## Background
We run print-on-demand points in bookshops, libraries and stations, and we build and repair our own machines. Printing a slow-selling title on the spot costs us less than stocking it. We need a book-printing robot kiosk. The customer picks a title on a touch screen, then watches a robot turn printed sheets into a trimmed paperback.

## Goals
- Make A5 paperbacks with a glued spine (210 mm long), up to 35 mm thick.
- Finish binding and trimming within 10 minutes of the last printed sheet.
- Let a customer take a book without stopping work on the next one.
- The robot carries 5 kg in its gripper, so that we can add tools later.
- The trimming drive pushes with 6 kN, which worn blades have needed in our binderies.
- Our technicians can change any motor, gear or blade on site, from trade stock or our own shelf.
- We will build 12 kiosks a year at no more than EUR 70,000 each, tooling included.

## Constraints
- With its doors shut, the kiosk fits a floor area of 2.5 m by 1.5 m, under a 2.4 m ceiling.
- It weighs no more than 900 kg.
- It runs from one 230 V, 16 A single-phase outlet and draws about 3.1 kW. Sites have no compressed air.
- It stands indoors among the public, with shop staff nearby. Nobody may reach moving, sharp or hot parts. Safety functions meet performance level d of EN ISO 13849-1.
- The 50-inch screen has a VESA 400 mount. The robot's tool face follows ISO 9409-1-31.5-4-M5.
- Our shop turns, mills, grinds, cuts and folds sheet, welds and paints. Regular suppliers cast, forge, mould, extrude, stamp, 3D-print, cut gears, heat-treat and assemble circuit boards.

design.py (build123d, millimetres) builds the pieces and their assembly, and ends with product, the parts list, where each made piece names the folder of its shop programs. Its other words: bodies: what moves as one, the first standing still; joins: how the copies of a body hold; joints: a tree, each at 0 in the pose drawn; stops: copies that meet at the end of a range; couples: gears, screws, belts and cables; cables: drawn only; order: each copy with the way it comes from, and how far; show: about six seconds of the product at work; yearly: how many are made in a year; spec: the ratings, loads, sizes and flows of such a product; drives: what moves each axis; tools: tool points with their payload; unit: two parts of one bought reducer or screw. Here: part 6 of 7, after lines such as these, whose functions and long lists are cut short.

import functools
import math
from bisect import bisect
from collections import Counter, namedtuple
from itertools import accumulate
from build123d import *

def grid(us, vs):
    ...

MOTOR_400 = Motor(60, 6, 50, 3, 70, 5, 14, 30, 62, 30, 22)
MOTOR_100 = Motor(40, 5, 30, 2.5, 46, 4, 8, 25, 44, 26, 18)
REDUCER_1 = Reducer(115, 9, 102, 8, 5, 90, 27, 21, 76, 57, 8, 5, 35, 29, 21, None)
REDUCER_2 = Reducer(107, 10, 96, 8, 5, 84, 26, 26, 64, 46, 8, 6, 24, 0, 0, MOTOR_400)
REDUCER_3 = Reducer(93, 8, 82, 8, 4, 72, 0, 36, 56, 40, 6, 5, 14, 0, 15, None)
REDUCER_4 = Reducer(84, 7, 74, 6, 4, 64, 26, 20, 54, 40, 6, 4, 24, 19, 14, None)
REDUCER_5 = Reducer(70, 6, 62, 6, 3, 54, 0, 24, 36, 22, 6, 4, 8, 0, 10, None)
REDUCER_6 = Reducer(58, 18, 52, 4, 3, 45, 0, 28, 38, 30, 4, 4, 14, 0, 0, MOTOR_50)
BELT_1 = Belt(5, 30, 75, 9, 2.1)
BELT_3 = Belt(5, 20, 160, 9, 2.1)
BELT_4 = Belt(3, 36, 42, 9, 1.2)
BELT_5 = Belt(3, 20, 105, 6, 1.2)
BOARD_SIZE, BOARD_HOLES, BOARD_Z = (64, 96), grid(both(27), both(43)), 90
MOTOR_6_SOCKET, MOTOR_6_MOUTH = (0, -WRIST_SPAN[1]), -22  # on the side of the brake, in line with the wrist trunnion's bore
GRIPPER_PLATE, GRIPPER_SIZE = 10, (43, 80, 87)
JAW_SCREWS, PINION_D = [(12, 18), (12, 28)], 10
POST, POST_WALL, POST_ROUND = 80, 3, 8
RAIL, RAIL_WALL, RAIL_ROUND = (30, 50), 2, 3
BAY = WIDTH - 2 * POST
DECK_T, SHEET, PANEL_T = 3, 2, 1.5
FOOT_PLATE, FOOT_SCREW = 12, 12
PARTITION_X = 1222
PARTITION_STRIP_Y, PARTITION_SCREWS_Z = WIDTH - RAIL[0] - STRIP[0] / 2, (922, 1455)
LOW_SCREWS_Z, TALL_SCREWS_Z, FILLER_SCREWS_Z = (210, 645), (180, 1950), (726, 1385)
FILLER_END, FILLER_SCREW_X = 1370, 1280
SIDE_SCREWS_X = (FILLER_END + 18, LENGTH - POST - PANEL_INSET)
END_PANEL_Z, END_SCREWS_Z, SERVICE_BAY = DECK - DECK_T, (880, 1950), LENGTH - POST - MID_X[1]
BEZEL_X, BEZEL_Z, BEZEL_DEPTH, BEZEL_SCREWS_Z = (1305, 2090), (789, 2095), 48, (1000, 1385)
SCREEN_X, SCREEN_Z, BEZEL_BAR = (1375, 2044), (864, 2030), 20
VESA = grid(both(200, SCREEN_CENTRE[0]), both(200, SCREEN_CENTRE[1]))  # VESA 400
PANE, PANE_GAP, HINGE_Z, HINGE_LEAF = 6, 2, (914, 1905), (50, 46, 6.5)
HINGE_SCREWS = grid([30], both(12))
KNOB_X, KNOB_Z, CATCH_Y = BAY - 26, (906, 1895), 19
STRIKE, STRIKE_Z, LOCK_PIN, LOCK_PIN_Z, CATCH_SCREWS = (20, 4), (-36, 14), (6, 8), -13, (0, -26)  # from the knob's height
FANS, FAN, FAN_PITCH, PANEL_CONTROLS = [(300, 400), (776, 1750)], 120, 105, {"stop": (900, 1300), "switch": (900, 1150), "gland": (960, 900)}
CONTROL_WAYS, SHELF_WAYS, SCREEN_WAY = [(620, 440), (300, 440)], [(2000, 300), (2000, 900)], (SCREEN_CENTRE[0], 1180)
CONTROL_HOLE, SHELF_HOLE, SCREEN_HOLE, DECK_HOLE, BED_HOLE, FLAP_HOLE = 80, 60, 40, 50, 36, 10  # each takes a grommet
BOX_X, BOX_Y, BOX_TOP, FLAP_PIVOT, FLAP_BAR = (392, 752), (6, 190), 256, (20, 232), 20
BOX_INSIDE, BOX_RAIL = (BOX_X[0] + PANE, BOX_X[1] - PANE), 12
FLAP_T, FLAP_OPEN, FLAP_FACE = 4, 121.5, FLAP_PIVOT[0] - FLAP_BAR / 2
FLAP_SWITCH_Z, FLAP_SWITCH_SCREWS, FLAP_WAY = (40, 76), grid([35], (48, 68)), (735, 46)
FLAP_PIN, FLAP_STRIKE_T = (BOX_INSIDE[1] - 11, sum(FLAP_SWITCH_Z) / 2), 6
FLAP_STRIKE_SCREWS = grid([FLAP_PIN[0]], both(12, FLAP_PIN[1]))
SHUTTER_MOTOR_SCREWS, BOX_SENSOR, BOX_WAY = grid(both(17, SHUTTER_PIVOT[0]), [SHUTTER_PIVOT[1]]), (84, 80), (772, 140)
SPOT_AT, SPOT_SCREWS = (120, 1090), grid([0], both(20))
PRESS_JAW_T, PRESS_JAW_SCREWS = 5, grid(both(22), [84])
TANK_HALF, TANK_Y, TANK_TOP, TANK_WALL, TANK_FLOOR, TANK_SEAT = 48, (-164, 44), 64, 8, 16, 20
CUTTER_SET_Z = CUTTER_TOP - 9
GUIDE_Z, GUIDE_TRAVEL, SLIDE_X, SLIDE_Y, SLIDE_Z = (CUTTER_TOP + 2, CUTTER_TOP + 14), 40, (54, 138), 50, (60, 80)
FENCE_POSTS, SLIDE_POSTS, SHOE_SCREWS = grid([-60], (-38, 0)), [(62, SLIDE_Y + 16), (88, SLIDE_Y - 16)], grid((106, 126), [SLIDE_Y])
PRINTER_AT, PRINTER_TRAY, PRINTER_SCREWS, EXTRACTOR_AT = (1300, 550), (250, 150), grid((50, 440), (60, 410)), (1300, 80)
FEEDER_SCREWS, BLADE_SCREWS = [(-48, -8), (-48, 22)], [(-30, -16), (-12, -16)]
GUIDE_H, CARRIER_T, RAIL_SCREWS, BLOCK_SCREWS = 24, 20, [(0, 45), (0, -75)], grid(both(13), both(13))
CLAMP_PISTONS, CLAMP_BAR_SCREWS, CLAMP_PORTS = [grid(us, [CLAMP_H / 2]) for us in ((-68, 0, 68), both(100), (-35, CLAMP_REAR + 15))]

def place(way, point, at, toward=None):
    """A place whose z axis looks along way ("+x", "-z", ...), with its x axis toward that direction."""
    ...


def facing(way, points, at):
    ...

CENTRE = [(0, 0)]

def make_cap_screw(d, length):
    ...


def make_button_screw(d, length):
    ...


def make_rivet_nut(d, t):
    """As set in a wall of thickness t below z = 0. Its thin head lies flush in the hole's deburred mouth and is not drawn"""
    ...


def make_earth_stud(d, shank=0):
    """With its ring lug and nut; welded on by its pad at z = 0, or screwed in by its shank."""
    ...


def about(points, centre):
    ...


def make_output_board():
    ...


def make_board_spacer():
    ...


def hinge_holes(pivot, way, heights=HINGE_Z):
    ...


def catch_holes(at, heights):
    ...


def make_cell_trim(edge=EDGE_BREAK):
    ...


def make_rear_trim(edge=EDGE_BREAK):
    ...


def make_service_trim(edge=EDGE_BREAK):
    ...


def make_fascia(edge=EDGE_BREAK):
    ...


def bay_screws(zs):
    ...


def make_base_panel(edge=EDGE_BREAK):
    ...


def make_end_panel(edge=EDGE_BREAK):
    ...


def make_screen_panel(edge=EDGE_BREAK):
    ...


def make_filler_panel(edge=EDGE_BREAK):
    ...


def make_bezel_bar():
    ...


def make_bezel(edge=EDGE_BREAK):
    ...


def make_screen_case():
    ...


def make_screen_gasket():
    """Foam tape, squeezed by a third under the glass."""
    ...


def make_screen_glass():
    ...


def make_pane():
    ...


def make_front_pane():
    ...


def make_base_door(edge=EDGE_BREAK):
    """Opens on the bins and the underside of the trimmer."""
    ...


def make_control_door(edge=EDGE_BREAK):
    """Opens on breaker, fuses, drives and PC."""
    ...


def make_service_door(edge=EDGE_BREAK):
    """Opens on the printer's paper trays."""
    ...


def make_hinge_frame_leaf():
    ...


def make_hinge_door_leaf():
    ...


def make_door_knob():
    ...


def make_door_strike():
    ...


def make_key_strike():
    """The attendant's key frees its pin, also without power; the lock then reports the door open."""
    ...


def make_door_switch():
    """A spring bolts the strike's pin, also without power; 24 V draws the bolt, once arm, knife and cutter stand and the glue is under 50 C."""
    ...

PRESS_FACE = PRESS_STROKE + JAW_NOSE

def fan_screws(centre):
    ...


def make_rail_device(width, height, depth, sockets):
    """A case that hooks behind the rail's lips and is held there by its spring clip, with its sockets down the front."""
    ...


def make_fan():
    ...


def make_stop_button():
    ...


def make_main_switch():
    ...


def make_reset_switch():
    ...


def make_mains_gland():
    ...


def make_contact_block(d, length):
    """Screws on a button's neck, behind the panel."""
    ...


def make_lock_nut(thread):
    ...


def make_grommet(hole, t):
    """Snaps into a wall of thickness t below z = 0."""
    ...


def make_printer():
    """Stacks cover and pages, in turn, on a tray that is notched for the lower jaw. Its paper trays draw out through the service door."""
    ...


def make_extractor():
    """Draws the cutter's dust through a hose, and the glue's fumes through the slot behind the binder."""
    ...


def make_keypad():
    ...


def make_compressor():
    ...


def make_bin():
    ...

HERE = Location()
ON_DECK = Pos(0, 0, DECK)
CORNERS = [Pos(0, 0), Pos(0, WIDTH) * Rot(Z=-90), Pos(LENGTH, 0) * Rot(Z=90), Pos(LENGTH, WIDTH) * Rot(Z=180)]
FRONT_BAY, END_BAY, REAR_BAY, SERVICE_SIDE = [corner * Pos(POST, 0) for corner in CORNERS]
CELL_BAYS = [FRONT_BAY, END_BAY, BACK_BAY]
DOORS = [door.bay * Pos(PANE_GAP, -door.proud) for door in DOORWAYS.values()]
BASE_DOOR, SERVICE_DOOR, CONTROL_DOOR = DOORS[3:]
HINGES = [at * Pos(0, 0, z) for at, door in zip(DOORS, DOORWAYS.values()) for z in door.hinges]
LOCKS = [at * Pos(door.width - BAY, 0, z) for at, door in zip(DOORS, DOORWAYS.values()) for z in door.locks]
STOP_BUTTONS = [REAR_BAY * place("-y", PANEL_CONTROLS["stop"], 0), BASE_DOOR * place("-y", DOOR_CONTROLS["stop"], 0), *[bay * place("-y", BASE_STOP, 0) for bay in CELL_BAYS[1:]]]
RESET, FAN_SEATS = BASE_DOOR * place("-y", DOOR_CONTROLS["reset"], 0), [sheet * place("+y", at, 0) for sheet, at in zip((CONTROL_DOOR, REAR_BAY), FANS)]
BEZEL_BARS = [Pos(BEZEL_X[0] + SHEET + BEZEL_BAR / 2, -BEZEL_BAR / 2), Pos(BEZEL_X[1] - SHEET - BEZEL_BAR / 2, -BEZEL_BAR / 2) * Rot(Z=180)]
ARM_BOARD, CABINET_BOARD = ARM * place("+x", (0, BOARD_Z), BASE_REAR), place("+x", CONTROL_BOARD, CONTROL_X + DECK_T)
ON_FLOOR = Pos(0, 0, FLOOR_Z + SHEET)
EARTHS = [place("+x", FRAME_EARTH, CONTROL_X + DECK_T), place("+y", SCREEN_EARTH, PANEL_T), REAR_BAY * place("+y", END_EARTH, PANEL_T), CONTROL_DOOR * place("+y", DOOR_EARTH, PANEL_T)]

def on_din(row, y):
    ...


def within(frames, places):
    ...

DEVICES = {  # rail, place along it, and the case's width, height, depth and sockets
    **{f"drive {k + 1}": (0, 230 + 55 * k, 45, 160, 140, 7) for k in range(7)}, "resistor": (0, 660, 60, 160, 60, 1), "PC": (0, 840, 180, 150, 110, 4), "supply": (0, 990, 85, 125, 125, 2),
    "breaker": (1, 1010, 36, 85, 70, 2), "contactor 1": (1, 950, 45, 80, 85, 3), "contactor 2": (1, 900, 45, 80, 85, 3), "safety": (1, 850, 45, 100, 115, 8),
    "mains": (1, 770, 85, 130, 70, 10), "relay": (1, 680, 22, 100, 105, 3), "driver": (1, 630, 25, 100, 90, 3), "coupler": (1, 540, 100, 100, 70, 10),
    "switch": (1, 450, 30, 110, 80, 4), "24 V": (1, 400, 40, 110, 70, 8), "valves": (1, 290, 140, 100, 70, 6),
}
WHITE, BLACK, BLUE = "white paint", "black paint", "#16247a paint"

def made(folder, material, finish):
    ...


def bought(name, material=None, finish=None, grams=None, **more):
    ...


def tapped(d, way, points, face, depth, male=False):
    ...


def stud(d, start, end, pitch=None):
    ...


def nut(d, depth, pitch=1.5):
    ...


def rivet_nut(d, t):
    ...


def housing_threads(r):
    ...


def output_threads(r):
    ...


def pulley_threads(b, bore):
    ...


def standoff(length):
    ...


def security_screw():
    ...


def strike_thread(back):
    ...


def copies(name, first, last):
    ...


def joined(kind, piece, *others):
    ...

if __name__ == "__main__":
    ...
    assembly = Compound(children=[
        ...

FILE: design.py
        on_din(*DEVICES["resistor"][:2]) * make_rail_device(*DEVICES["resistor"][2:]),  # Braking resistor-1
        on_din(*DEVICES["PC"][:2]) * make_rail_device(*DEVICES["PC"][2:]),  # Industrial PC-1
        on_din(*DEVICES["supply"][:2]) * make_rail_device(*DEVICES["supply"][2:]),  # Power supply-1
        on_din(*DEVICES["breaker"][:2]) * make_rail_device(*DEVICES["breaker"][2:]),  # Circuit breaker-1
        *[on_din(*DEVICES[f"contactor {k}"][:2]) * make_rail_device(*DEVICES["contactor 1"][2:]) for k in range(1, 3)],  # Contactor
        on_din(*DEVICES["safety"][:2]) * make_rail_device(*DEVICES["safety"][2:]),  # Safety relay-1
        on_din(*DEVICES["mains"][:2]) * make_rail_device(*DEVICES["mains"][2:]),  # Mains terminals-1
        on_din(*DEVICES["relay"][:2]) * make_rail_device(*DEVICES["relay"][2:]),  # Heater relay-1
        on_din(*DEVICES["driver"][:2]) * make_rail_device(*DEVICES["driver"][2:]),  # Cutter driver-1
        on_din(*DEVICES["coupler"][:2]) * make_rail_device(*DEVICES["coupler"][2:]),  # IO coupler-1
        on_din(*DEVICES["switch"][:2]) * make_rail_device(*DEVICES["switch"][2:]),  # Network switch-1
        on_din(*DEVICES["24 V"][:2]) * make_rail_device(*DEVICES["24 V"][2:]),  # Fuse block-1
        on_din(*DEVICES["valves"][:2]) * make_rail_device(*DEVICES["valves"][2:]),  # Valve island-1
        *[at * make_board_spacer() for at in within([CABINET_BOARD], facing("+z", BOARD_HOLES, 0))],  # Board spacer
        CABINET_BOARD * Pos(0, 0, 5) * make_output_board(),  # Output board-2
        *[CABINET_BOARD * at * make_button_screw(3, 5) for at in facing("+z", BOARD_HOLES, 6.6)],  # Board screw
        ON_FLOOR * Pos(400, 930) * make_compressor(),  # Compressor-1
        *[ON_FLOOR * Pos(x, 280) * make_bin() for x in (420, 750)],  # Bin
        ON_DECK * Pos(1232, 545) * make_keypad(),  # Keypad-1
        ON_DECK * Pos(*EXTRACTOR_AT) * make_extractor(),  # Extractor-1
        ON_DECK * Pos(*PRINTER_AT) * make_printer(),  # Printer-1
        *[ON_DECK * at * make_cap_screw(6, 16) for at in facing("-z", about(PRINTER_SCREWS, PRINTER_AT), -DECK_T)],  # Printer screw
        *[bay * make_base_panel() for bay in CELL_BAYS[1:]],  # Base panel
        *[at * make_button_screw(5, 8) for at in within(CELL_BAYS[1:], facing("-y", bay_screws(LOW_SCREWS_Z), 0))],  # Panel screw
        HERE * make_filler_panel(),  # Filler panel-1
        BEZEL_BARS[0] * make_bezel_bar(),  # Bezel bar-1
        *[at * make_rivet_nut(4, RAIL_WALL) for at in within(BEZEL_BARS[:1], facing("-x", grid([0], BEZEL_SCREWS_Z), -BEZEL_BAR / 2))],  # Rivet nut M4 thin wall
        HERE * make_screen_panel(),  # Screen panel-1
        BEZEL_BARS[1] * make_bezel_bar(),  # Bezel bar-2
        EARTHS[1] * make_earth_stud(5),  # Earth stud-2
        *[at * make_rivet_nut(4, RAIL_WALL) for at in within(BEZEL_BARS[1:], facing("-x", grid([0], BEZEL_SCREWS_Z), -BEZEL_BAR / 2))],  # Rivet nut M4 thin wall
        place("+y", SCREEN_WAY, PANEL_T) * make_grommet(SCREEN_HOLE, PANEL_T),  # Grommet 40-1
        *[at * make_button_screw(5, 8) for at in facing("-y", grid([FILLER_SCREW_X], FILLER_SCREWS_Z) + grid(SIDE_SCREWS_X, TALL_SCREWS_Z), 0)],  # Panel screw
        HERE * make_screen_case(),  # Screen case-1
        HERE * make_screen_gasket(),  # Screen gasket-1
        HERE * make_screen_glass(),  # Screen glass-1
        *[at * make_cap_screw(6, 12) for at in facing("+y", VESA, PANEL_T)],  # Screen screw
        HERE * make_bezel(),  # Bezel-1
        *[at * make_button_screw(4, 10) for at in facing("-x", grid([-BEZEL_BAR / 2], BEZEL_SCREWS_Z), BEZEL_X[0]) + facing("+x", grid([-BEZEL_BAR / 2], BEZEL_SCREWS_Z), BEZEL_X[1])],  # Bezel screw
        REAR_BAY * make_end_panel(),  # End panel-1
        EARTHS[2] * make_earth_stud(5),  # Earth stud-3
        *[at * Pos(0, 0, PANEL_T) * make_fan() for at in FAN_SEATS],  # Fan
        *[at * make_button_screw(4, 12) for at in within(FAN_SEATS, facing("-z", fan_screws((0, 0)), 0))],  # Fan screw
        *[at * make_stop_button() for at in STOP_BUTTONS],  # Emergency stop
        *[at * Pos(0, 0, -PANEL_T) * make_contact_block(34, 45) for at in STOP_BUTTONS],  # Stop contacts
        RESET * make_reset_switch(),  # Reset switch-1
        RESET * Pos(0, 0, -PANEL_T) * make_contact_block(34, 45),  # Reset contacts-1
        REAR_BAY * place("-y", PANEL_CONTROLS["switch"], 0) * make_main_switch(),  # Main switch knob-1
        REAR_BAY * place("-y", PANEL_CONTROLS["switch"], PANEL_T) * make_contact_block(44, 55),  # Main switch-1
        REAR_BAY * place("-y", PANEL_CONTROLS["gland"], 0) * make_mains_gland(),  # Mains gland-1
        REAR_BAY * place("-y", PANEL_CONTROLS["gland"], PANEL_T) * make_lock_nut(20),  # Gland nut-1

        *[REAR_BAY * at * make_button_screw(5, 8) for at in facing("-y", bay_screws(END_SCREWS_Z), 0)],  # Panel screw
        *[at * make_button_screw(5, 8) for at in facing("-x", grid([PARTITION_STRIP_Y], PARTITION_SCREWS_Z), PARTITION_X)],  # Panel screw
        CORNERS[0] * make_cell_trim(),  # Cell trim-1
        CORNERS[1] * make_cell_trim(),  # Cell trim-2
        CORNERS[2] * make_rear_trim(),  # Rear trim-1
        CORNERS[3] * make_service_trim(),  # Service trim-1
        CELL_BAYS[0] * make_fascia(),  # Fascia-1
        CELL_BAYS[1] * make_fascia(),  # Fascia-2
        CELL_BAYS[2] * make_fascia(),  # Fascia-3
        *[at * make_door_switch() for at in LOCKS],  # Door switch
        *[at * make_cap_screw(4, 16) for at in within(LOCKS, facing("-x", catch_holes(CATCH_Y, [0]), BAY - PANE_GAP - 7))],  # Door switch screw
        DOORS[0] * make_front_pane(),  # Front pane-1
        *[at * make_pane() for at in DOORS[1:3]],  # Pane
        BASE_DOOR * make_base_door(),  # Base door-1
        SERVICE_DOOR * make_service_door(),  # Service door-1
        CONTROL_DOOR * make_control_door(),  # Control door-1
        EARTHS[3] * make_earth_stud(5),  # Earth stud-4
        *[at * make_hinge_frame_leaf() for at in HINGES],  # Hinge frame leaf
        *[at * make_hinge_door_leaf() for at in HINGES],  # Hinge door leaf
        *[at * make_button_screw(5, 12) for at in within(HINGES[:6], facing("+y", HINGE_SCREWS, PANE))],  # Pane screw
        *[at * make_button_screw(5, 8) for at in within(HINGES[6:], facing("+y", HINGE_SCREWS, PANEL_T))],  # Door screw
        *[at * make_door_knob() for at in within(LOCKS[:6], facing("-y", [(KNOB_X, 0)], 0))],  # Door knob
        *[at * make_door_strike() for at in LOCKS[:6]],  # Door strike
        *[at * make_key_strike() for at in LOCKS[6:]],  # Key strike
        *[at * make_button_screw(4, 10) for at in within(LOCKS, facing("-y", [(KNOB_X, CATCH_SCREWS[1])], 0))],  # Strike screw
        *[at * make_button_screw(5, 16) for at in within(HINGES, facing("-y", hinge_holes(0, -1, [0]), 3 - HINGE_LEAF[2]))],  # Hinge screw
    ])

product = {
    "name": "Book-printing robot kiosk",
    "yearly": 12,
    "pieces": {
        "Near post": made("near_post", "mild steel S235", WHITE),
        "Bay rail": made("bay_rail", "mild steel S235", WHITE),
        "Front mid post": made("front_mid_post", "mild steel S235", WHITE),
        "Post sleeve": bought("spacer sleeve 5.3 x 8 x 30, steel", "steel", WHITE, 7),
        "Far post": made("far_post", "mild steel S235", WHITE),
        "Back mid post": made("back_mid_post", "mild steel S235", WHITE),
        "Rear rail": made("rear_rail", "mild steel S235", WHITE),
        "Rear post": made("rear_post", "mild steel S235", WHITE),
        "Service post": made("service_post", "mild steel S235", WHITE),
        "Cross rail": made("cross_rail", "mild steel S235", WHITE),
        "Foot plate": made("foot_plate", "mild steel S235", WHITE),
        "Floor": made("floor", "steel DC01", WHITE),
        "Control plate": made("control_plate", "steel DC01", WHITE),
        "Earth stud": bought("weld stud M5 x 12 on a pad 25, with ring lug and nut, for the earth", "steel", "zinc steel", 12),
        "Arm leg": made("arm_leg", "mild steel S235", WHITE),
        "Arm rail": made("arm_rail", "mild steel S235", WHITE),
        "Arm plate": made("arm_plate", "mild steel S235", WHITE),
        "Trimmer hanger": made("trimmer_hanger", "mild steel S235", WHITE),
        "Deck": made("deck", "steel DC01", WHITE),
        "Recess tray": made("recess_tray", "steel DC01", WHITE),
        "Shelf": made("shelf", "steel DC01", WHITE),
        "Partition": made("partition", "steel DC01", WHITE),
        "Binder bed": made("binder_bed", "steel DC01", WHITE),
        "Binder cowl": made("binder_cowl", "steel DC01", WHITE),
        "Binder cowl side": made("binder_cowl_side", "steel DC01", WHITE),
        "Binder hood side": made("binder_hood_side", "steel DC01", WHITE),
        "Binder hood": made("binder_hood", "steel DC01", WHITE),
        "Roof rim": made("roof_rim", "steel DC01", WHITE),
        "Roof": made("roof", "steel DC01", WHITE),
        "Low strip": made("low_strip", "mild steel S235", WHITE),
        "Tall strip": made("tall_strip", "mild steel S235", WHITE),
        "End strip": made("end_strip", "mild steel S235", WHITE),
        "Partition strip": made("partition_strip", "mild steel S235", WHITE),
        "Door stop": made("door_stop", "mild steel S235", WHITE),
        "Foot lock nut": bought("ISO4035 M12"),
        "Levelling foot": bought("levelling foot M12 x 60, base 80, 500 kg", "steel", "zinc steel", 260, threads=stud(FOOT_SCREW, 26, 85)),
        "Lead grommet": bought("grommet 14 x 10 x 3", "rubber", "black rubber", 1),
        "Grommet 10": bought("grommet 10 x 6 x 3", "rubber", "black rubber", 1),
        "Grommet 50": bought("grommet 50 x 46 x 3", "rubber", "black rubber", 6),
        "Grommet 36": bought("grommet 36 x 32 x 3", "rubber", "black rubber", 4),
        "Grommet 60": bought("grommet 60 x 56 x 3", "rubber", "black rubber", 7),
        "Grommet 80": bought("grommet 80 x 76 x 3", "rubber", "black rubber", 10),
        "Rivet nut M5": rivet_nut(5, POST_WALL),
        "Rivet nut M4": rivet_nut(4, POST_WALL),
        "Rivet nut M6": rivet_nut(6, DECK_T),
        "Shroud wall": made("shroud_wall", "steel DC01", WHITE),
        "Shroud side": made("shroud_side", "steel DC01", WHITE),
        "Shroud back": made("shroud_back", "steel DC01", WHITE),
        "Shroud cap": made("shroud_cap", "steel DC01", WHITE),
        "Rivet nut M4 thin wall": rivet_nut(4, SHEET),
        "Shroud screw": bought("ISO7380 M4x12"),
        "Trimmer bed": made("trimmer_bed", "mild steel S235", "zinc steel"),
        "Anvil": made("anvil", "aluminium 6061-T6", "aluminium"),
        "Cutting stick": made("cutting_stick", "acetal (POM)", "red plastic"),
        "Stick screw": bought("ISO4762 M4x35"),
        "Anvil screw": bought("ISO4762 M8x40"),
        "Knife rail": bought("profile rail and carriage 15, 145 long, 11 kN", "bearing steel", "bright steel", 200),
        "Knife carriage": bought("profile rail and carriage 15, 145 long, 11 kN", "bearing steel", "bright steel", 180, threads=tapped(4, "+z", BLOCK_SCREWS, GUIDE_H, 8)),
        "Knife rail screw": bought("ISO4762 M4x20"),
        "Knife carrier": made("knife_carrier", "aluminium 6061-T6", "aluminium"),
        "Carrier screw": bought("ISO4762 M4x20"),
        "Knife": made("knife", "tool steel O1", "bright steel"),
        "Knife screw": bought("ISO4762 M6x20"),
        "Knife actuator": bought("electric cylinder with ball screw and brake, stroke 60, 230 V 450 W, 6 kN, 40 mm/s", "aluminium", "dark grey paint", 3600),
        "Knife rod": bought("electric cylinder with ball screw and brake, stroke 60, 230 V 450 W, 6 kN, 40 mm/s", "steel", "chrome", 400),
        "Actuator screw": bought("ISO4762 M8x25"),
        "Rod eye screw": bought("ISO4762 M10x35"),
        "Clamp bridge": made("clamp_bridge", "mild steel S235", "zinc steel"),
        "Bridge screw": bought("ISO4762 M6x16"),
        "Clamp cylinder": bought("three-piston air cylinder with end switches, 3 x bore 50, stroke 50, 3530 N at 6 bar", "aluminium", "aluminium", 2440),
        "Clamp slide": bought("three-piston air cylinder with end switches, 3 x bore 50, stroke 50, 3530 N at 6 bar", "steel", "bright steel", 2570, threads=tapped(6, "+x", CLAMP_BAR_SCREWS, 0, 12)),
        "Clamp bar": made("clamp_bar", "aluminium 6061-T6", "aluminium"),
        "Clamp bar screw": bought("ISO4762 M6x16"),
        "Clamp cylinder screw": bought("ISO4762 M6x60"),
        "Hanger screw": bought("ISO4762 M8x40"),
        "Base": made("base", "aluminium A356", BLUE),
        "Axis 1 circular spline": bought("strain wave reducer, hollow unit 25, 80 to 1, 63 N m, with crossed roller bearing", "alloy steel", "grey steel", 1400),
        "Axis 1 flexspline": bought("strain wave reducer, hollow unit 25, 80 to 1, 63 N m, with crossed roller bearing", "alloy steel", "bright steel", 480, threads=output_threads(REDUCER_1)),
        "Axis 1 wave generator": bought("strain wave reducer, hollow unit 25, 80 to 1, 63 N m, with crossed roller bearing", "alloy steel", "bright steel", 220),
        "Axis 1 lip seal": bought("strain wave reducer, hollow unit 25, 80 to 1, 63 N m, with crossed roller bearing", "rubber NBR", "black rubber", 2),
        "Axis 1 input pulley": bought("timing pulley HTD 5M, 30 teeth, flanged, D-bore 35", "aluminium", "aluminium", threads=pulley_threads(BELT_1, REDUCER_1.shaft)),
        "Pulley set screw M4": bought("ISO4026 M4x4"),
        "Axis 1 flange screw": bought("ISO4762 M5x20"),
        "Motor 400 W stator": bought("AC servo motor 400 W, 200 V, 1.27 N m, 6700 rpm at most, with 24 V spring brake and battery-less multi-turn absolute encoder", "electrical steel", "black paint", 900),
        "Motor 400 W rotor": bought("AC servo motor 400 W, 200 V, 1.27 N m, 6700 rpm at most, with 24 V spring brake and battery-less multi-turn absolute encoder", "steel", "bright steel", 330),
        "Motor 400 W brake": bought("AC servo motor 400 W, 200 V, 1.27 N m, 6700 rpm at most, with 24 V spring brake and battery-less multi-turn absolute encoder", "steel", "grey steel", 300),
        "Motor 400 W encoder": bought("AC servo motor 400 W, 200 V, 1.27 N m, 6700 rpm at most, with 24 V spring brake and battery-less multi-turn absolute encoder", "PA6-GF30", "red plastic", 70),
        "Motor plate 1": made("motor_plate_1", "aluminium 5052-H32", "aluminium"),
        "Axis 1 motor screw": bought("ISO4762 M5x12"),
        "Earth screw": bought("earth stud M4 with ring lug and nut", "stainless steel", "stainless steel", 4, threads=stud(4, 0, -6)),
        "Axis 1 motor pulley": bought("timing pulley HTD 5M, 30 teeth, D-bore 14", "aluminium", "aluminium", threads=pulley_threads(BELT_1, MOTOR_400.shaft)),
        "Motor plate 1 screw": bought("ISO4762 M5x16"),
        "Axis 1 belt": bought("timing belt HTD 5M, 9 wide, 300 long", "rubber", "black rubber", flexible=True),
        "Base cover": made("base_cover", "aluminium 5052-H32", BLUE),
        "Brake keypad": bought("membrane keypad, 6 keys, 24 V 1 A, self-adhesive", "PET", "dark grey plastic", 12),
        "Board spacer": bought("hexagon standoff M3 x 5, male and female", "brass", "brass", 1, threads=stud(3, 0, -3) + tapped(3, "+z", CENTRE, 5, 4)),
        "Output board": made("output_board", "FR4", "green plastic"),
        "Board screw": bought("ISO7380 M3x5"),
        "Base cover screw": bought("ISO7380 M4x10"),
        "Turret": made("turret", "aluminium A356", BLUE),
        "Axis 1 output screw": bought("ISO4762 M5x20"),
        "Cable tube 1": made("cable_tube_1", "acetal (POM)", "black plastic"),
        "Cable clamp 1": bought("slit cable clamp insert 23, for six leads", "rubber NBR", "black rubber", 4),
        "Turret hatch cap": bought("sealing cap 70 x 5.5", "rubber NBR", "black rubber", 14),
        "Upper arm": made("upper_arm", "aluminium A356", BLUE),
        "Axis 2 circular spline": bought("strain wave reducer, high-torque unit 25, 120 to 1, 140 N m mean load, with crossed roller bearing", "alloy steel", "grey steel", 1150, threads=housing_threads(REDUCER_2)),
        "Axis 2 flexspline": bought("strain wave reducer, high-torque unit 25, 120 to 1, 140 N m mean load, with crossed roller bearing", "alloy steel", "bright steel", 430, threads=output_threads(REDUCER_2)),
        "Axis 2 wave generator": bought("strain wave reducer, high-torque unit 25, 120 to 1, 140 N m mean load, with crossed roller bearing", "alloy steel", "bright steel", 170),
        "Axis 2 lip seal": bought("strain wave reducer, high-torque unit 25, 120 to 1, 140 N m mean load, with crossed roller bearing", "rubber NBR", "black rubber", 2),
        "Axis 2 flange screw": bought("ISO4762 M5x20"),
        "Shoulder bearing outer ring": bought("ball bearing 61816-2RS, 80 x 100 x 10", "bearing steel", "bright steel", 100),
        "Shoulder bearing inner ring": bought("ball bearing 61816-2RS, 80 x 100 x 10", "bearing steel", "bright steel", 50),
        "Shoulder dowel": bought("dowel pin with a pulling thread, ISO 8735, 5 x 20", "steel", "bright steel", 3),
        "Shoulder diamond pin": bought("straight diamond locating pin with a pulling thread, 5 x 20, head 10 long, hardened", "steel", "bright steel", 2),
        "Axis 2 output screw": bought("ISO4762 M6x20"),
        "Axis 2 motor screw": bought("ISO4762 M5x16"),
        "Shoulder trunnion": made("shoulder_trunnion", "steel C45", "blackened steel"),
        "Shoulder trunnion screw": bought("ISO4762 M4x12"),
        "Turret drive cover": made("turret_drive_cover", "PA12", BLUE),
        "Turret cable cover": made("turret_cable_cover", "PA12", BLUE),
        "Turret cover screw": bought("ISO4762 M4x12"),
        "Elbow": made("elbow", "aluminium A356", BLUE),
        "Elbow bearing outer ring": bought("ball bearing 61810-2RS, 50 x 65 x 7", "bearing steel", "bright steel", 34),
        "Elbow bearing inner ring": bought("ball bearing 61810-2RS, 50 x 65 x 7", "bearing steel", "bright steel", 17),
        "Axis 3 circular spline": bought("strain wave reducer, high-torque unit 20, 100 to 1, 64 N m mean load, with crossed roller bearing", "alloy steel", "grey steel", 680),
        "Axis 3 flexspline": bought("strain wave reducer, high-torque unit 20, 100 to 1, 64 N m mean load, with crossed roller bearing", "alloy steel", "bright steel", 260, threads=output_threads(REDUCER_3)),
        "Axis 3 wave generator": bought("strain wave reducer, high-torque unit 20, 100 to 1, 64 N m mean load, with crossed roller bearing", "alloy steel", "bright steel", 90),
        "Axis 3 lip seal": bought("strain wave reducer, high-torque unit 20, 100 to 1, 64 N m mean load, with crossed roller bearing", "rubber NBR", "black rubber", 2),
        "Axis 3 pulley": bought("timing pulley HTD 5M, 20 teeth, flanged, D-bore 14", "aluminium", "aluminium", threads=pulley_threads(BELT_3, REDUCER_3.shaft)),
        "Axis 3 flange screw": bought("ISO4762 M4x16"),
        "Axis 3 output screw": bought("ISO4762 M5x16"),
        "Elbow trunnion": made("elbow_trunnion", "steel C45", "blackened steel"),
        "Elbow trunnion screw": bought("ISO4762 M4x12"),
        "Motor plate 3": made("motor_plate_3", "aluminium 5052-H32", "aluminium"),
        "Axis 3 motor screw": bought("ISO4762 M5x12"),
        "Axis 3 motor pulley": bought("timing pulley HTD 5M, 20 teeth, D-bore 14", "aluminium", "aluminium", threads=pulley_threads(BELT_3, MOTOR_400.shaft)),
        "Motor plate 3 screw": bought("ISO4762 M4x12"),
        "Axis 3 belt": bought("timing belt HTD 5M, 9 wide, 420 long", "rubber", "black rubber", flexible=True),
        "Upper belt cover": made("upper_belt_cover", "PA12", BLUE),
        "Upper cable cover": made("upper_cable_cover", "PA12", BLUE),
        "Upper cover screw": bought("ISO4762 M4x12"),
        "Axis 4 circular spline": bought("strain wave reducer, hollow unit 17, 50 to 1, 16 N m, with crossed roller bearing", "alloy steel", "grey steel", 620, threads=housing_threads(REDUCER_4)),
        "Axis 4 flexspline": bought("strain wave reducer, hollow unit 17, 50 to 1, 16 N m, with crossed roller bearing", "alloy steel", "bright steel", 210, threads=output_threads(REDUCER_4)),
        "Axis 4 wave generator": bought("strain wave reducer, hollow unit 17, 50 to 1, 16 N m, with crossed roller bearing", "alloy steel", "bright steel", 110),
        "Axis 4 lip seal": bought("strain wave reducer, hollow unit 17, 50 to 1, 16 N m, with crossed roller bearing", "rubber NBR", "black rubber", 2),
        "Axis 4 input pulley": bought("timing pulley HTD 3M, 36 teeth, flanged, D-bore 24", "aluminium", "aluminium", threads=pulley_threads(BELT_4, REDUCER_4.shaft)),
        "Pulley set screw M3": bought("ISO4026 M3x3"),
        "Axis 4 flange screw": bought("ISO4762 M4x16"),
        "Motor 100 W stator": bought("AC servo motor 100 W, 200 V, 0.32 N m, 6700 rpm at most, with 24 V spring brake and battery-less multi-turn absolute encoder", "electrical steel", "black paint", 300),
        "Motor 100 W rotor": bought("AC servo motor 100 W, 200 V, 0.32 N m, 6700 rpm at most, with 24 V spring brake and battery-less multi-turn absolute encoder", "steel", "bright steel", 95),
        "Motor 100 W brake": bought("AC servo motor 100 W, 200 V, 0.32 N m, 6700 rpm at most, with 24 V spring brake and battery-less multi-turn absolute encoder", "steel", "grey steel", 150),
        "Motor 100 W encoder": bought("AC servo motor 100 W, 200 V, 0.32 N m, 6700 rpm at most, with 24 V spring brake and battery-less multi-turn absolute encoder", "PA6-GF30", "red plastic", 40),
        "Motor bracket 4": made("motor_bracket_4", "aluminium 6061-T6", "aluminium"),
        "Axis 4 motor screw": bought("ISO4762 M4x10"),
        "Axis 4 motor pulley": bought("timing pulley HTD 3M, 36 teeth, D-bore 8", "aluminium", "aluminium", threads=pulley_threads(BELT_4, MOTOR_100.shaft)),
        "Motor bracket washer": bought("heavy washer DIN 7349, M4, 4.3 x 12 x 1.6, hardened", "steel", "zinc steel", 1),
        "Motor bracket screw": bought("ISO4762 M4x30"),
        "Axis 4 belt": bought("timing belt HTD 3M, 9 wide, 192 long", "rubber", "black rubber", flexible=True),
        "Elbow cover": made("elbow_cover", "PA12", BLUE),
        "Elbow cover screw": bought("ISO4762 M4x10"),
        "Forearm": made("forearm", "aluminium A356", BLUE),
        "Axis 4 output screw": bought("ISO4762 M4x16"),
        "Cable tube 4": made("cable_tube_4", "acetal (POM)", "black plastic"),
        "Forearm hatch cap": bought("sealing cap 48 x 5.5", "rubber NBR", "black rubber", 8),
        "Wrist housing": made("wrist_housing", "aluminium 6061-T6", BLUE),
        "Wrist cap": made("wrist_cap", "PA12", BLUE),
        "Wrist cap screw": bought("ISO4762 M3x10"),
        "Axis 5 circular spline": bought("strain wave reducer, high-torque unit 14, 80 to 1, 14 N m mean load, with crossed roller bearing", "alloy steel", "grey steel", 280),
        "Axis 5 flexspline": bought("strain wave reducer, high-torque unit 14, 80 to 1, 14 N m mean load, with crossed roller bearing", "alloy steel", "bright steel", 85, threads=output_threads(REDUCER_5)),
        "Axis 5 wave generator": bought("strain wave reducer, high-torque unit 14, 80 to 1, 14 N m mean load, with crossed roller bearing", "alloy steel", "bright steel", 35),
        "Axis 5 lip seal": bought("strain wave reducer, high-torque unit 14, 80 to 1, 14 N m mean load, with crossed roller bearing", "rubber NBR", "black rubber", 2),
        "Axis 5 pulley": bought("timing pulley HTD 3M, 20 teeth, flanged, D-bore 8", "aluminium", "aluminium", threads=pulley_threads(BELT_5, REDUCER_5.shaft)),
        "Axis 5 flange screw": bought("ISO4762 M3x12"),
        "Axis 5 output screw": bought("ISO7380 M4x10"),
        "Wrist trunnion": made("wrist_trunnion", "steel C45", "blackened steel"),
        "Wrist bearing outer ring": bought("ball bearing 61805-2RS, 25 x 37 x 7", "bearing steel", "bright steel", 14),
        "Wrist bearing inner ring": bought("ball bearing 61805-2RS, 25 x 37 x 7", "bearing steel", "bright steel", 7),
        "Wrist trunnion screw": bought("ISO4762 M3x10"),
        "Motor plate 5": made("motor_plate_5", "aluminium 5052-H32", "aluminium"),
        "Axis 5 motor screw": bought("ISO4762 M4x10"),
        "Axis 5 motor pulley": bought("timing pulley HTD 3M, 20 teeth, D-bore 8", "aluminium", "aluminium", threads=pulley_threads(BELT_5, MOTOR_100.shaft)),
        "Motor plate 5 screw": bought("ISO4762 M4x10"),
        "Axis 5 belt": bought("timing belt HTD 3M, 6 wide, 270 long", "rubber", "black rubber", flexible=True),
        "Fore belt cover": made("fore_belt_cover", "PA12", BLUE),
        "Fore cable cover": made("fore_cable_cover", "PA12", BLUE),
        "Fore cover screw": bought("ISO4762 M4x10"),
        "Tool socket": bought("M8 feed-through socket with angled plug, 5 poles, 30 V 3 A", "brass", "brass", 30, threads=stud(10, 0, -8, 1)),
        "Axis 6 circular spline": bought("strain wave reducer, flat unit 14, 50 to 1, 5.4 N m, with crossed roller bearing", "alloy steel", "blackened steel", 250, threads=housing_threads(REDUCER_6)),
        "Axis 6 flexspline": bought("strain wave reducer, flat unit 14, 50 to 1, 5.4 N m, with crossed roller bearing", "alloy steel", "bright steel", 90, threads=output_threads(REDUCER_6)),
        "Axis 6 wave generator": bought("strain wave reducer, flat unit 14, 50 to 1, 5.4 N m, with crossed roller bearing", "alloy steel", "bright steel", 40),
        "Axis 6 lip seal": bought("strain wave reducer, flat unit 14, 50 to 1, 5.4 N m, with crossed roller bearing", "rubber NBR", "black rubber", 2),
        "Motor 50 W stator": bought("AC servo motor 50 W, 200 V, 0.16 N m, 6700 rpm at most, with 24 V spring brake and battery-less multi-turn absolute encoder", "electrical steel", "black paint", 215),
        "Motor 50 W rotor": bought("AC servo motor 50 W, 200 V, 0.16 N m, 6700 rpm at most, with 24 V spring brake and battery-less multi-turn absolute encoder", "steel", "bright steel", 70),
        "Motor 50 W brake": bought("AC servo motor 50 W, 200 V, 0.16 N m, 6700 rpm at most, with 24 V spring brake and battery-less multi-turn absolute encoder", "steel", "grey steel", 150, threads=[{**thread, "pitch": 1} for thread in tapped(8, "-x", [MOTOR_6_SOCKET], MOTOR_6_MOUTH, 8)]),
        "Motor 50 W encoder": bought("AC servo motor 50 W, 200 V, 0.16 N m, 6700 rpm at most, with 24 V spring brake and battery-less multi-turn absolute encoder", "PA6-GF30", "red plastic", 40),
        "Motor plug": bought("keyed hybrid motor plug M8, 250 V 3 A", "brass", "nickel", 9, threads=stud(8, 0, -6, 1)),
        "Axis 6 motor screw": bought("ISO4762 M4x12"),
        "Axis 6 flange screw": bought("ISO4762 M3x25"),
        "Tool flange": made("tool_flange", "steel C45", "blackened steel"),
        "Axis 6 output screw": bought("ISO4762 M4x10"),
        "Tool dowel": bought("straight diamond locating pin with a pulling thread, 5 x 20, head 6 long, hardened", "steel", "bright steel", 2),
        "Gripper plate": made("gripper_plate", "aluminium 6061-T6", "aluminium"),
        "Gripper plate screw": bought("ISO4762 M5x12"),
        "Gripper body": bought("parallel gripper with servo motor, rack and pinion, 24 V 1 A, 2 x 34 mm, 140 N", "aluminium", "black paint", 480),
        "Gripper pinion": bought("parallel gripper with servo motor, rack and pinion, 24 V 1 A, 2 x 34 mm, 140 N", "steel", "bright steel", 10),
        "Gripper slide": bought("parallel gripper with servo motor, rack and pinion, 24 V 1 A, 2 x 34 mm, 140 N", "steel", "bright steel", 35, threads=tapped(4, "+x", JAW_SCREWS, GRIPPER_SIZE[0] + 2, 10)),
        "Gripper screw": bought("ISO4762 M4x20"),
        "Jaw": made("jaw", "aluminium 6061-T6", "aluminium"),
        "Jaw screw": bought("ISO4762 M4x16"),
        "Jaw pad": made("jaw_pad", "rubber", "light grey rubber"),
        "Foot dowel": bought("ISO2338 8x28"),
        "Foot bolt": bought("ISO4762 M10x45"),
        "Base connector": bought("bulkhead connector with plugs on both sides, 72 poles, 400 V 10 A", "PBT-GF30 V0", "grey plastic", 320),
        "Base connector screw": bought("ISO4762 M4x12"),
        "Near cheek": made("near_cheek", "stainless steel 304", "brushed stainless steel"),
        "Spine table": made("spine_table", "aluminium 6061-T6", "aluminium"),
        "Tie bar": made("tie_bar", "stainless steel 304", "brushed stainless steel"),
        "Far cheek": made("far_cheek", "stainless steel 304", "brushed stainless steel"),
        "Table screw": bought("ISO7380 M5x12"),
        "Cheek screw": bought("ISO7380 M5x14"),
        "Glue tank": made("glue_tank", "aluminium 6061-T6", "aluminium"),
        "Ceramic spacer": bought("steatite spacer 5.3 x 12 x 6", "ceramic", "white plastic", 2),
        "Drum bush": bought("closed carbon graphite bush 8 x 12 x 10, runs dry to 350 C", "graphite", "black plastic", 2),
        "Drum seal": bought("shaft seal 8 x 14 x 4, PTFE lip in a stainless case, to 250 C", "stainless steel", "stainless steel", 2),
        "Heater": bought("screw-in cartridge heater 8 x 80, M10, 230 V 350 W", "stainless steel", "stainless steel", 30, threads=stud(10, 0, -7)),
        "Glue probe": bought("level and temperature probe M8, Pt100, 24 V, to 250 C", "stainless steel", "stainless steel", 14, threads=stud(8, 0, -TANK_WALL)),
        "Thermostat": bought("thermostat 170 C with thermal cut-out 210 C, 230 V 10 A", "stainless steel", "stainless steel", 15),
        "Thermostat screw": bought("ISO4762 M4x10"),
        "Glue drum": made("glue_drum", "stainless steel 303", "bright steel"),
        "Drum motor": bought("worm gear motor 24 V 10 W, class H 180 C, 60 rpm, 1 N m, long shaft", "aluminium", "aluminium", 190),
        "Drum shaft": bought("worm gear motor 24 V 10 W, class H 180 C, 60 rpm, 1 N m, long shaft", "stainless steel", "bright steel", 35),
        "Drum motor screw": bought("ISO4762 M4x40"),
        "Drum set screw": bought("ISO4026 M5x10"),
        "Scraper": made("scraper", "brass C260", "brass"),
        "Scraper screw": bought("ISO4762 M4x10"),
        "Tank screw": bought("ISO4762 M5x35"),
        "Tank lid": made("tank_lid", "stainless steel 304", "brushed stainless steel"),
        "Tank lid screw": bought("ISO7380 M4x8"),
        "Cutter motor": bought("sealed brushless spindle motor 24 V 150 W, 6000 rpm, 0.24 N m", "steel", "black paint", 520),
        "Cutter shaft": bought("sealed brushless spindle motor 24 V 150 W, 6000 rpm, 0.24 N m", "steel", "bright steel", 40),
        "Spine cutter": bought("carbide spine cutter 60, 12 teeth, bore 10", "steel", "bright steel", 125, threads=tapped(4, "+x", [(0, CUTTER_SET_Z)], 12, 7)),
        "Cutter set screw": bought("ISO4026 M4x6"),
        "Cutter motor screw": bought("ISO4762 M4x14"),
        "Cutter hood": made("cutter_hood", "PA12", "dark grey plastic"),
        "Cutter hood screw": bought("ISO7380 M4x14"),
        "Fence post": standoff(GUIDE_Z[0]),
        "Lane fence": made("lane_fence", "aluminium 6061-T6", "aluminium"),
        "Slide post": standoff(SLIDE_Z[0]),
        "Shoe slide": bought("electric slide with stepper motor, lead screw and driver, stroke 40, 24 V 0.5 A, 50 N, 30 mm/s", "aluminium", "aluminium", 210),
        "Shoe table": bought("electric slide with stepper motor, lead screw and driver, stroke 40, 24 V 0.5 A, 50 N, 30 mm/s", "steel", "bright steel", 140, threads=tapped(5, "+z", SHOE_SCREWS, GUIDE_Z[0], 10)),
        "Lane shoe": made("lane_shoe", "aluminium 6061-T6", "aluminium"),
        "Lane screw": bought("ISO4762 M5x20"),
        "Press cylinder": bought("air cylinder with two opposed slides, rack and pinion and end switches, 2 x 25 mm, 480 N at 6 bar, for fingers to 150", "aluminium", "aluminium", 1900),
        "Press pinion": bought("air cylinder with two opposed slides, rack and pinion and end switches, 2 x 25 mm, 480 N at 6 bar, for fingers to 150", "steel", "bright steel", 40),
        "Press slide": bought("air cylinder with two opposed slides, rack and pinion and end switches, 2 x 25 mm, 480 N at 6 bar, for fingers to 150", "steel", "bright steel", 500, threads=tapped(6, "-x", PRESS_JAW_SCREWS, PRESS_JAW_T - PRESS_FACE, 14)),
        "Press jaw": made("press_jaw", "stainless steel 304", "brushed stainless steel"),
        "Press jaw screw": bought("ISO7380 M6x16"),
        "Press cylinder screw": bought("ISO4762 M6x65"),
        "Rear magazine plate": made("rear_magazine_plate", "stainless steel 304", "brushed stainless steel"),
        "Front magazine plate": made("front_magazine_plate", "stainless steel 304", "brushed stainless steel"),
        "Magazine floor": made("magazine_floor", "stainless steel 304", "brushed stainless steel"),
        "Magazine screw": bought("ISO7380 M5x14"),
        "Jog rail": made("jog_rail", "stainless steel 304", "brushed stainless steel"),
        "Sloping plate": made("sloping_plate", "stainless steel 304", "brushed stainless steel"),
        "Deck screw": bought("ISO7380 M4x12"),
        "Sloping plate screw": bought("ISO7380 M4x14"),
        "Paper roll": bought("rolled cover sheet", "paper", "white paper", 12, prop=True),
        "Chute": made("chute", "steel DC01", WHITE),
        "Chute guide": made("chute_guide", "mild steel S235", WHITE),
        "Box rail": made("box_rail", "mild steel S235", WHITE),
        "Box side": made("box_side", "acrylic", "clear"),
        "Box screw": bought("ISO7380 M5x16"),
        "Flap bar": made("flap_bar", "aluminium 6061-T6", WHITE),
        "Flap": made("flap", "PC", "clear"),
        "Flap screw": bought("ISO7380 M4x12"),
        "Flap strike": bought("coded strike with pin for a guard lock, 14 x 36", "stainless steel", "stainless steel", 24, threads=tapped(4, "-y", FLAP_STRIKE_SCREWS, FLAP_FACE, FLAP_STRIKE_T)),
        "Flap strike screw": security_screw(),
        "Flap pivot": bought("shoulder screw 6 x 6.8, M5", "stainless steel", "stainless steel", 4, threads=stud(5, 0, -9.5)),
        "Box switch side": made("box_switch_side", "acrylic", "clear"),
        "Flap switch": bought("guard lock with coded safety switch, 500 N, locked by its spring, two channels, 24 V 3 W", "PBT", "white plastic", 30, threads=tapped(4, "+x", FLAP_SWITCH_SCREWS, BOX_INSIDE[1], 12)),
        "Flap switch screw": bought("ISO7380 M4x16"),
        "Shutter bar": made("shutter_bar", "aluminium 6061-T6", WHITE),
        "Shutter": made("shutter", "PC", "clear"),
        "Shutter screw": bought("ISO7380 M4x12"),
        "Shutter motor": bought("worm gear motor with driver and two-channel end switch, 24 V 5 W, 15 rpm, 1.5 N m", "aluminium", "white paint", 150, threads=tapped(4, "-x", SHUTTER_MOTOR_SCREWS, BOX_X[1], 12)),
        "Shutter shaft": bought("worm gear motor with driver and two-channel end switch, 24 V 5 W, 15 rpm, 1.5 N m", "steel", "bright steel", 15),
        "Shutter motor screw": bought("ISO7380 M4x16"),
        "Shutter set screw": bought("ISO4026 M4x5"),
        "Box hood": made("box_hood", "acrylic", "clear"),
        "Sensor bracket": made("sensor_bracket", "stainless steel 304", "brushed stainless steel"),
        "Book sensor": bought("photoelectric sensor M8, 24 V", "brass", "chrome", 12, threads=stud(8, 0, -22, 1)),
        "Sensor nut": bought("lock nut M8 x 1", "brass", "chrome", threads=nut(8, 4, 1)),
        "Sensor bracket screw": bought("ISO7380 M4x12"),
        "Spotlight": bought("LED spotlight 24 V 7 W on a stem", "aluminium", "white paint", 260, threads=tapped(5, "+z", SPOT_SCREWS, 0, 11)),
        "Spotlight screw": bought("ISO7380 M5x10"),
        "Head bracket": made("head_bracket", "steel DC01", WHITE),
        "Head bracket end": made("head_bracket_end", "steel DC01", WHITE),
        "Head plate": made("head_plate", "aluminium 5052-H32", "aluminium"),
        "Head plate screw": bought("ISO4762 M5x12"),
        "Tape feeder": bought("spine tape feeder with cutter, 24 V 15 W", "PA6-GF30", "black plastic", 220, threads=tapped(4, "-x", BLADE_SCREWS, -34, 10)),
        "Feeder screw": bought("ISO4762 M4x16"),
        "Peel blade": made("peel_blade", "brass C260", "brass"),
        "Blade screw": bought("ISO7380 M4x10"),
        "Tape sensor": bought("tape end sensor, 24 V", "ABS", "white plastic", 45),
        "Tape sensor screw": bought("ISO7380 M4x30"),
        "Reel spindle": made("reel_spindle", "aluminium 6061-T6", "aluminium"),
        "Spindle screw": bought("ISO4762 M6x20"),
        "Reel disc": made("reel_disc", "acrylic", "grey plastic"),
        "Tape roll": bought("roll of spine tape 20 x 70", "paper", "white paper", 60),
        "Reel knob": bought("star knob 46, M6 x 12 stud", "PA6-GF30", "black plastic", 28, threads=stud(6, 0, -12)),
        "Spindle lock knob": bought("star knob 32, M5 x 65 stud", "PA6-GF30", "black plastic", 20, threads=stud(5, 65, 0)),
        "Head bracket screw": bought("ISO7380 M5x40"),
        "Head clip screw": bought("ISO7380 M5x12"),
        "Head socket": bought("bulkhead socket M16 with angled plug, 8 poles, 30 V 4 A", "brass", "nickel", 130, threads=stud(16, 0, -12, 1.5)),
        "Head socket nut": bought("lock nut M16 x 1.5", "brass", "nickel", threads=nut(16, 4)),
        "DIN rail": bought("DIN rail 35 x 7.5, 900 long", "steel", "zinc steel", 300),
        "DIN rail screw": bought("ISO7380 M5x12"),
        "Servo drive": bought("servo drive 230 V 750 W, 4.5 A, 13 A peak, with 24 V logic supply, brake output and safe torque off, DIN rail clip", "PC-ABS V0", "dark grey plastic", 900),
        "Braking resistor": bought("braking resistor 50 ohm 100 W, DIN rail clip", "PC-ABS V0", "aluminium", 500),
        "Industrial PC": bought("industrial PC with fieldbus master, 24 V 45 W, DIN rail clip", "PC-ABS V0", "aluminium", 2100),
        "Power supply": bought("power supply 230 V to 24 V 20 A, 480 W, DIN rail clip", "PC-ABS V0", "aluminium", 1400),
        "Circuit breaker": bought("circuit breaker with 30 mA residual current trip, type B, 230 V 16 A, DIN rail clip", "PC-ABS V0", "light grey plastic", 220),
        "Contactor": bought("contactor 230 V 18 A, 24 V coil, DIN rail clip", "PC-ABS V0", "light grey plastic", 350),
        "Safety relay": bought("programmable two-channel safety relay with standstill monitor, lock outputs and monitored reset, 24 V 16 A, PL e, DIN rail clip", "PC-ABS V0", "yellow plastic", 350),
        "Mains terminals": bought("terminal block with a fuse for each of 8 branches, neutral and earth bars, 230 V 16 A, DIN rail clip", "PC-ABS V0", "light grey plastic", 400),
        "Heater relay": bought("solid state relay 230 V 10 A, DIN rail clip", "PC-ABS V0", "black plastic", 250),
        "Cutter driver": bought("brushless motor driver with short-circuit brake, 24 V 10 A, DIN rail clip", "PC-ABS V0", "black plastic", 200),
        "IO coupler": bought("fieldbus coupler with 16 inputs, a Pt100 input and 16 outputs in two supply groups, 24 V, DIN rail clip", "PC-ABS V0", "light grey plastic", 300),
        "Network switch": bought("network switch, 4 ports, 24 V, DIN rail clip", "PC-ABS V0", "dark grey plastic", 250),
        "Fuse block": bought("fuse block with 7 branches, 24 V 20 A, DIN rail clip", "PC-ABS V0", "light grey plastic", 150),
        "Valve island": bought("valve island 24 V with filter, regulator, pressure switch, dump valve and two 5/2 valves, 6 bar, DIN rail clip", "PC-ABS V0", "blue plastic", 750),
        "Compressor": bought("quiet compressor 230 V 350 W, 8 bar, 9 l tank, on rubber mounts", "steel", "dark grey paint", 18000),
        "Bin": bought("bin 30 l", "PP", "grey plastic", 1100),
        "Keypad": bought("keypad terminal with display, 24 V 5 W", "ABS", "light grey plastic", 800),
        "Extractor": bought("dust and fume extractor with charcoal filter, 230 V 120 W, 150 m3/h", "steel", "black paint", 14000),
        "Printer": bought("colour duplex laser printer with trays for pages and cover stock, 230 V 900 W", "ABS", "#1c2c44 plastic", 38000, threads=tapped(6, "-z", PRINTER_SCREWS, 0, 16)),
        "Printer screw": bought("ISO4762 M6x16"),
        "Base panel": made("base_panel", "steel DC01", WHITE),
        "Panel screw": bought("ISO7380 M5x8"),
        "Filler panel": made("filler_panel", "steel DC01", WHITE),
        "Bezel bar": made("bezel_bar", "mild steel S235", WHITE),
        "Screen panel": made("screen_panel", "steel DC01", WHITE),
        "Grommet 40": bought("grommet 40 x 36 x 1.5", "rubber", "black rubber", 5),
        "Screen case": bought("touch screen 50 inch, 230 V 110 W, VESA 400", "steel", "black paint", 14000, threads=tapped(6, "+y", VESA, 0, 14)),
        "Screen gasket": bought("touch screen 50 inch, 230 V 110 W, VESA 400", "foam", "black rubber", 5),
        "Screen glass": bought("touch screen 50 inch, 230 V 110 W, VESA 400", "glass", "#5a7fd6 plastic", 5200),
        "Screen screw": bought("ISO4762 M6x12"),
        "Bezel": made("bezel", "steel DC01", BLACK),
        "Bezel screw": bought("ISO7380 M4x10"),
        "End panel": made("end_panel", "steel DC01", WHITE),
        "Fan": bought("axial fan 120 x 25, 24 V 4 W, 130 m3/h", "PBT", "black plastic", 160, threads=tapped(4, "-z", fan_screws((0, 0)), 0, 25)),
        "Fan screw": bought("ISO7380 M4x12"),
        "Emergency stop": bought("emergency stop button 22 mm with contact block, 2 NC, 24 V 3 A", "PA6", "red plastic", 30, threads=stud(22, 0, -12, 1.5)),
        "Stop contacts": bought("emergency stop button 22 mm with contact block, 2 NC, 24 V 3 A", "PA6", "black plastic", 45, threads=nut(22, 13)),
        "Reset switch": bought("key switch 22 mm with contact block, spring return, 24 V 3 A", "PA6", "black plastic", 35, threads=stud(22, 0, -12, 1.5)),
        "Reset contacts": bought("key switch 22 mm with contact block, spring return, 24 V 3 A", "PA6", "black plastic", 45, threads=nut(22, 13)),
        "Main switch knob": bought("lockable switch knob 22 mm", "PA6", "black plastic", 32, threads=stud(22, 0, -12, 1.5)),
        "Main switch": bought("main switch with ring nut, 2 poles, 230 V 25 A", "PA6", "grey plastic", 110, threads=nut(22, 13)),
        "Mains gland": bought("cable gland M20", "PA6", "grey plastic", 11, threads=stud(20, 0, -10, 1.5)),
        "Gland nut": bought("lock nut M20 x 1.5", "PA6", "grey plastic", threads=nut(20, 4)),
        "Cell trim": made("cell_trim", "steel DC01", BLACK),
        "Rear trim": made("rear_trim", "steel DC01", BLACK),
        "Service trim": made("service_trim", "steel DC01", BLACK),
        "Fascia": made("fascia", "steel DC01", BLACK),
        "Door switch": bought("guard lock with coded safety switch, 1000 N, locked by its spring, two channels, 24 V 3 W", "PBT", "grey plastic", 70),
        "Door switch screw": bought("ISO4762 M4x16"),
        "Front pane": made("front_pane", "PC", "clear"),
        "Hinge frame leaf": bought("door hinge for panes 100 x 46, stainless", "stainless steel", "brushed stainless steel", 120),
        "Hinge door leaf": bought("door hinge for panes 100 x 46, stainless", "stainless steel", "brushed stainless steel", 115, threads=tapped(5, "+y", HINGE_SCREWS, 0, HINGE_LEAF[2])),
        "Pane screw": bought("ISO7380 M5x12"),
        "Door knob": made("door_knob", "stainless steel 303", "bright steel"),
        "Door strike": bought("coded strike with pin for a guard lock, 20 x 50, M4 stud", "stainless steel", "stainless steel", 34, threads=strike_thread(PANE) + tapped(4, "+y", [(KNOB_X, 0)], PANE, 12, True)),
        "Key strike": bought("coded strike with pin and key release for a guard lock, 42 x 50", "zinc", "chrome", 130, threads=strike_thread(PANEL_T)),
        "Strike screw": security_screw(),
        "Hinge screw": bought("ISO7380 M5x16"),
        "Pane": made("pane", "PC", "clear"),
        "Base door": made("base_door", "steel DC01", WHITE),
        "Service door": made("service_door", "steel DC01", WHITE),
        "Control door": made("control_door", "steel DC01", WHITE),
        "Door screw": bought("ISO7380 M5x8"),
    },
    "bodies": {
        "frame": [],
        "knife": [*copies("Knife carriage", 1, 2), "Knife carrier-1", *copies("Carrier screw", 1, 8), "Knife-1", *copies("Knife screw", 1, 9), "Knife rod-1", "Rod eye screw-1"],
        "clamp": ["Clamp slide-1", "Clamp bar-1", *copies("Clamp bar screw", 1, 2)],
        "turret": ["Axis 1 flexspline-1", "Turret-1", *copies("Axis 1 output screw", 1, 8), "Cable tube 1-1", "Cable clamp 1-1", "Turret hatch cap-1", "Axis 2 flexspline-1", "Shoulder bearing inner ring-1", "Shoulder dowel-1", "Shoulder diamond pin-1", *copies("Axis 2 output screw", 1, 8), "Shoulder trunnion-1", *copies("Shoulder trunnion screw", 1, 4), "Turret drive cover-1", "Turret cable cover-1", *copies("Turret cover screw", 1, 8)],
        "axis 1 input": ["Axis 1 wave generator-1", "Axis 1 input pulley-1", "Pulley set screw M4-1"],
        "axis 1 motor": ["Motor 400 W rotor-1", "Axis 1 motor pulley-1", "Pulley set screw M4-2"],
        "upper arm": ["Upper arm-1", "Axis 2 circular spline-1", "Axis 2 lip seal-1", *copies("Axis 2 flange screw", 1, 8), "Shoulder bearing outer ring-1", "Motor 400 W stator-2", "Motor 400 W brake-2", "Motor 400 W encoder-2", *copies("Axis 2 motor screw", 1, 4), "Elbow bearing inner ring-1", "Axis 3 circular spline-1", "Axis 3 lip seal-1", *copies("Axis 3 flange screw", 1, 8), "Elbow trunnion-1", *copies("Elbow trunnion screw", 1, 4), "Motor 400 W stator-3", "Motor 400 W brake-3", "Motor 400 W encoder-3", "Motor plate 3-1", *copies("Axis 3 motor screw", 1, 4), *copies("Motor plate 3 screw", 1, 4), "Axis 3 belt-1", "Upper belt cover-1", "Upper cable cover-1", *copies("Upper cover screw", 1, 8)],
        "axis 2 input": ["Axis 2 wave generator-1", "Motor 400 W rotor-2"],
        "elbow": ["Elbow-1", "Elbow bearing outer ring-1", "Axis 3 flexspline-1", *copies("Axis 3 output screw", 1, 6), "Axis 4 circular spline-1", "Axis 4 lip seal-1", *copies("Axis 4 flange screw", 1, 6), "Motor 100 W stator-1", "Motor 100 W brake-1", "Motor 100 W encoder-1", "Motor bracket 4-1", *copies("Axis 4 motor screw", 1, 4), *copies("Motor bracket washer", 1, 2), *copies("Motor bracket screw", 1, 2), "Axis 4 belt-1", "Elbow cover-1", *copies("Elbow cover screw", 1, 3)],
        "axis 3 input": ["Axis 3 wave generator-1", "Axis 3 pulley-1", "Pulley set screw M4-3"],
        "axis 3 motor": ["Motor 400 W rotor-3", "Axis 3 motor pulley-1", "Pulley set screw M4-4"],
        "forearm": ["Axis 4 flexspline-1", "Forearm-1", *copies("Axis 4 output screw", 1, 6), "Cable tube 4-1", "Forearm hatch cap-1", "Axis 5 circular spline-1", "Axis 5 lip seal-1", *copies("Axis 5 flange screw", 1, 6), "Wrist trunnion-1", "Wrist bearing inner ring-1", *copies("Wrist trunnion screw", 1, 4), "Motor 100 W stator-2", "Motor 100 W brake-2", "Motor 100 W encoder-2", "Motor plate 5-1", *copies("Axis 5 motor screw", 1, 4), *copies("Motor plate 5 screw", 1, 4), "Axis 5 belt-1", "Fore belt cover-1", "Fore cable cover-1", *copies("Fore cover screw", 1, 6), "Tool socket-1"],
        "axis 4 input": ["Axis 4 wave generator-1", "Axis 4 input pulley-1", "Pulley set screw M3-1"],
        "axis 4 motor": ["Motor 100 W rotor-1", "Axis 4 motor pulley-1", "Pulley set screw M3-2"],

        "wrist": ["Wrist housing-1", "Wrist cap-1", *copies("Wrist cap screw", 1, 2), "Axis 5 flexspline-1", *copies("Axis 5 output screw", 1, 6), "Wrist bearing outer ring-1", "Axis 6 circular spline-1", "Axis 6 lip seal-1", "Motor 50 W stator-1", "Motor 50 W brake-1", "Motor 50 W encoder-1", "Motor plug-1", *copies("Axis 6 motor screw", 1, 4), *copies("Axis 6 flange screw", 1, 4)],
        "axis 5 input": ["Axis 5 wave generator-1", "Axis 5 pulley-1", "Pulley set screw M3-3"],
        "axis 5 motor": ["Motor 100 W rotor-2", "Axis 5 motor pulley-1", "Pulley set screw M3-4"],
        "flange": ["Axis 6 flexspline-1", "Tool flange-1", *copies("Axis 6 output screw", 1, 3), "Tool dowel-1", "Gripper plate-1", *copies("Gripper plate screw", 1, 4), "Gripper body-1", *copies("Gripper screw", 1, 4)],
        "axis 6 input": ["Axis 6 wave generator-1", "Motor 50 W rotor-1"],
        "pinion": ["Gripper pinion-1"],
        "upper jaw": ["Gripper slide-1", "Jaw-1", *copies("Jaw screw", 1, 2), "Jaw pad-1"],
        "lower jaw": ["Gripper slide-2", "Jaw-2", *copies("Jaw screw", 3, 4), "Jaw pad-2"],
        "drum": ["Glue drum-1", "Drum shaft-1", "Drum set screw-1"],
        "cutter": ["Cutter shaft-1", "Spine cutter-1", "Cutter set screw-1"],
        "front jaw": ["Press slide-1", "Press jaw-1", *copies("Press jaw screw", 1, 2)],
        "rear jaw": ["Press slide-2", "Press jaw-2", *copies("Press jaw screw", 3, 4)],
        "press pinion": ["Press pinion-1"],
        "shoe": ["Shoe table-1", "Lane shoe-1", *copies("Lane screw", 3, 4)],
        "flap": ["Flap bar-1", "Flap-1", *copies("Flap screw", 1, 2), "Flap strike-1", *copies("Flap strike screw", 1, 2), *copies("Flap pivot", 1, 2)],
        "shutter": ["Shutter bar-1", "Shutter-1", *copies("Shutter screw", 1, 3), "Flap pivot-3", "Shutter shaft-1", "Shutter set screw-1"],
        "front door": ["Front pane-1", *copies("Hinge door leaf", 1, 2), *copies("Pane screw", 1, 4), *copies("Door knob", 1, 2), *copies("Door strike", 1, 2), *copies("Strike screw", 1, 2)],
        "end door": ["Pane-1", *copies("Hinge door leaf", 3, 4), *copies("Pane screw", 5, 8), *copies("Door knob", 3, 4), *copies("Door strike", 3, 4), *copies("Strike screw", 3, 4)],
        "back door": ["Pane-2", *copies("Hinge door leaf", 5, 6), *copies("Pane screw", 9, 12), *copies("Door knob", 5, 6), *copies("Door strike", 5, 6), *copies("Strike screw", 5, 6)],
        "base door": ["Base door-1", *copies("Hinge door leaf", 7, 8), *copies("Door screw", 1, 4), "Key strike-1", "Strike screw-7", "Emergency stop-2", "Stop contacts-2", "Reset switch-1", "Reset contacts-1"],
        "service door": ["Service door-1", *copies("Hinge door leaf", 9, 11), *copies("Door screw", 5, 10), *copies("Key strike", 2, 3), *copies("Strike screw", 8, 9)],
        "control door": ["Control door-1", *copies("Hinge door leaf", 12, 13), *copies("Door screw", 11, 14), "Key strike-4", "Strike screw-10", "Earth stud-4", "Fan-1", *copies("Fan screw", 1, 4)],
    },
    "joins": [
        # frame and cabinet: MIG fillets on the tubes, stitch welds on the sheets
        *joined("weld", "Near post-1", *copies("Bay rail", 1, 6), "Foot plate-1"),
        *joined("weld", "Far post-1", *copies("Bay rail", 4, 9), "Foot plate-2"),
        *joined("weld", "Front mid post-1", *copies("Bay rail", 1, 3), *copies("Rear rail", 1, 2), *copies("Cross rail", 1, 2), "Foot plate-3", "Partition-1", *copies("Post sleeve", 1, 2)),
        *joined("weld", "Back mid post-1", *copies("Bay rail", 7, 9), *copies("Rear rail", 3, 4), *copies("Cross rail", 1, 2), "Foot plate-4", "Partition-1"),
        *joined("weld", "Rear post-1", *copies("Rear rail", 1, 2), *copies("Bay rail", 10, 13), "Foot plate-5"),
        *joined("weld", "Service post-1", *copies("Rear rail", 3, 4), *copies("Bay rail", 10, 13), "Foot plate-6"),
        *joined("weld", "Cross rail-1", *copies("Arm rail", 1, 2), *copies("Rear rail", 5, 7), "Deck-1"),
        *joined("weld", "Cross rail-3", "Bay rail-1", "Bay rail-7"),
        *joined("weld", "Cross rail-4", "Rear rail-1", "Rear rail-3"),
        *joined("weld", "Bay rail-5", *copies("Arm rail", 1, 2), "Deck-1"),
        *joined("weld", "Bay rail-12", *copies("Rear rail", 5, 7), "Shelf-1"),
        *joined("weld", "Arm plate-1", *copies("Arm rail", 1, 2)),
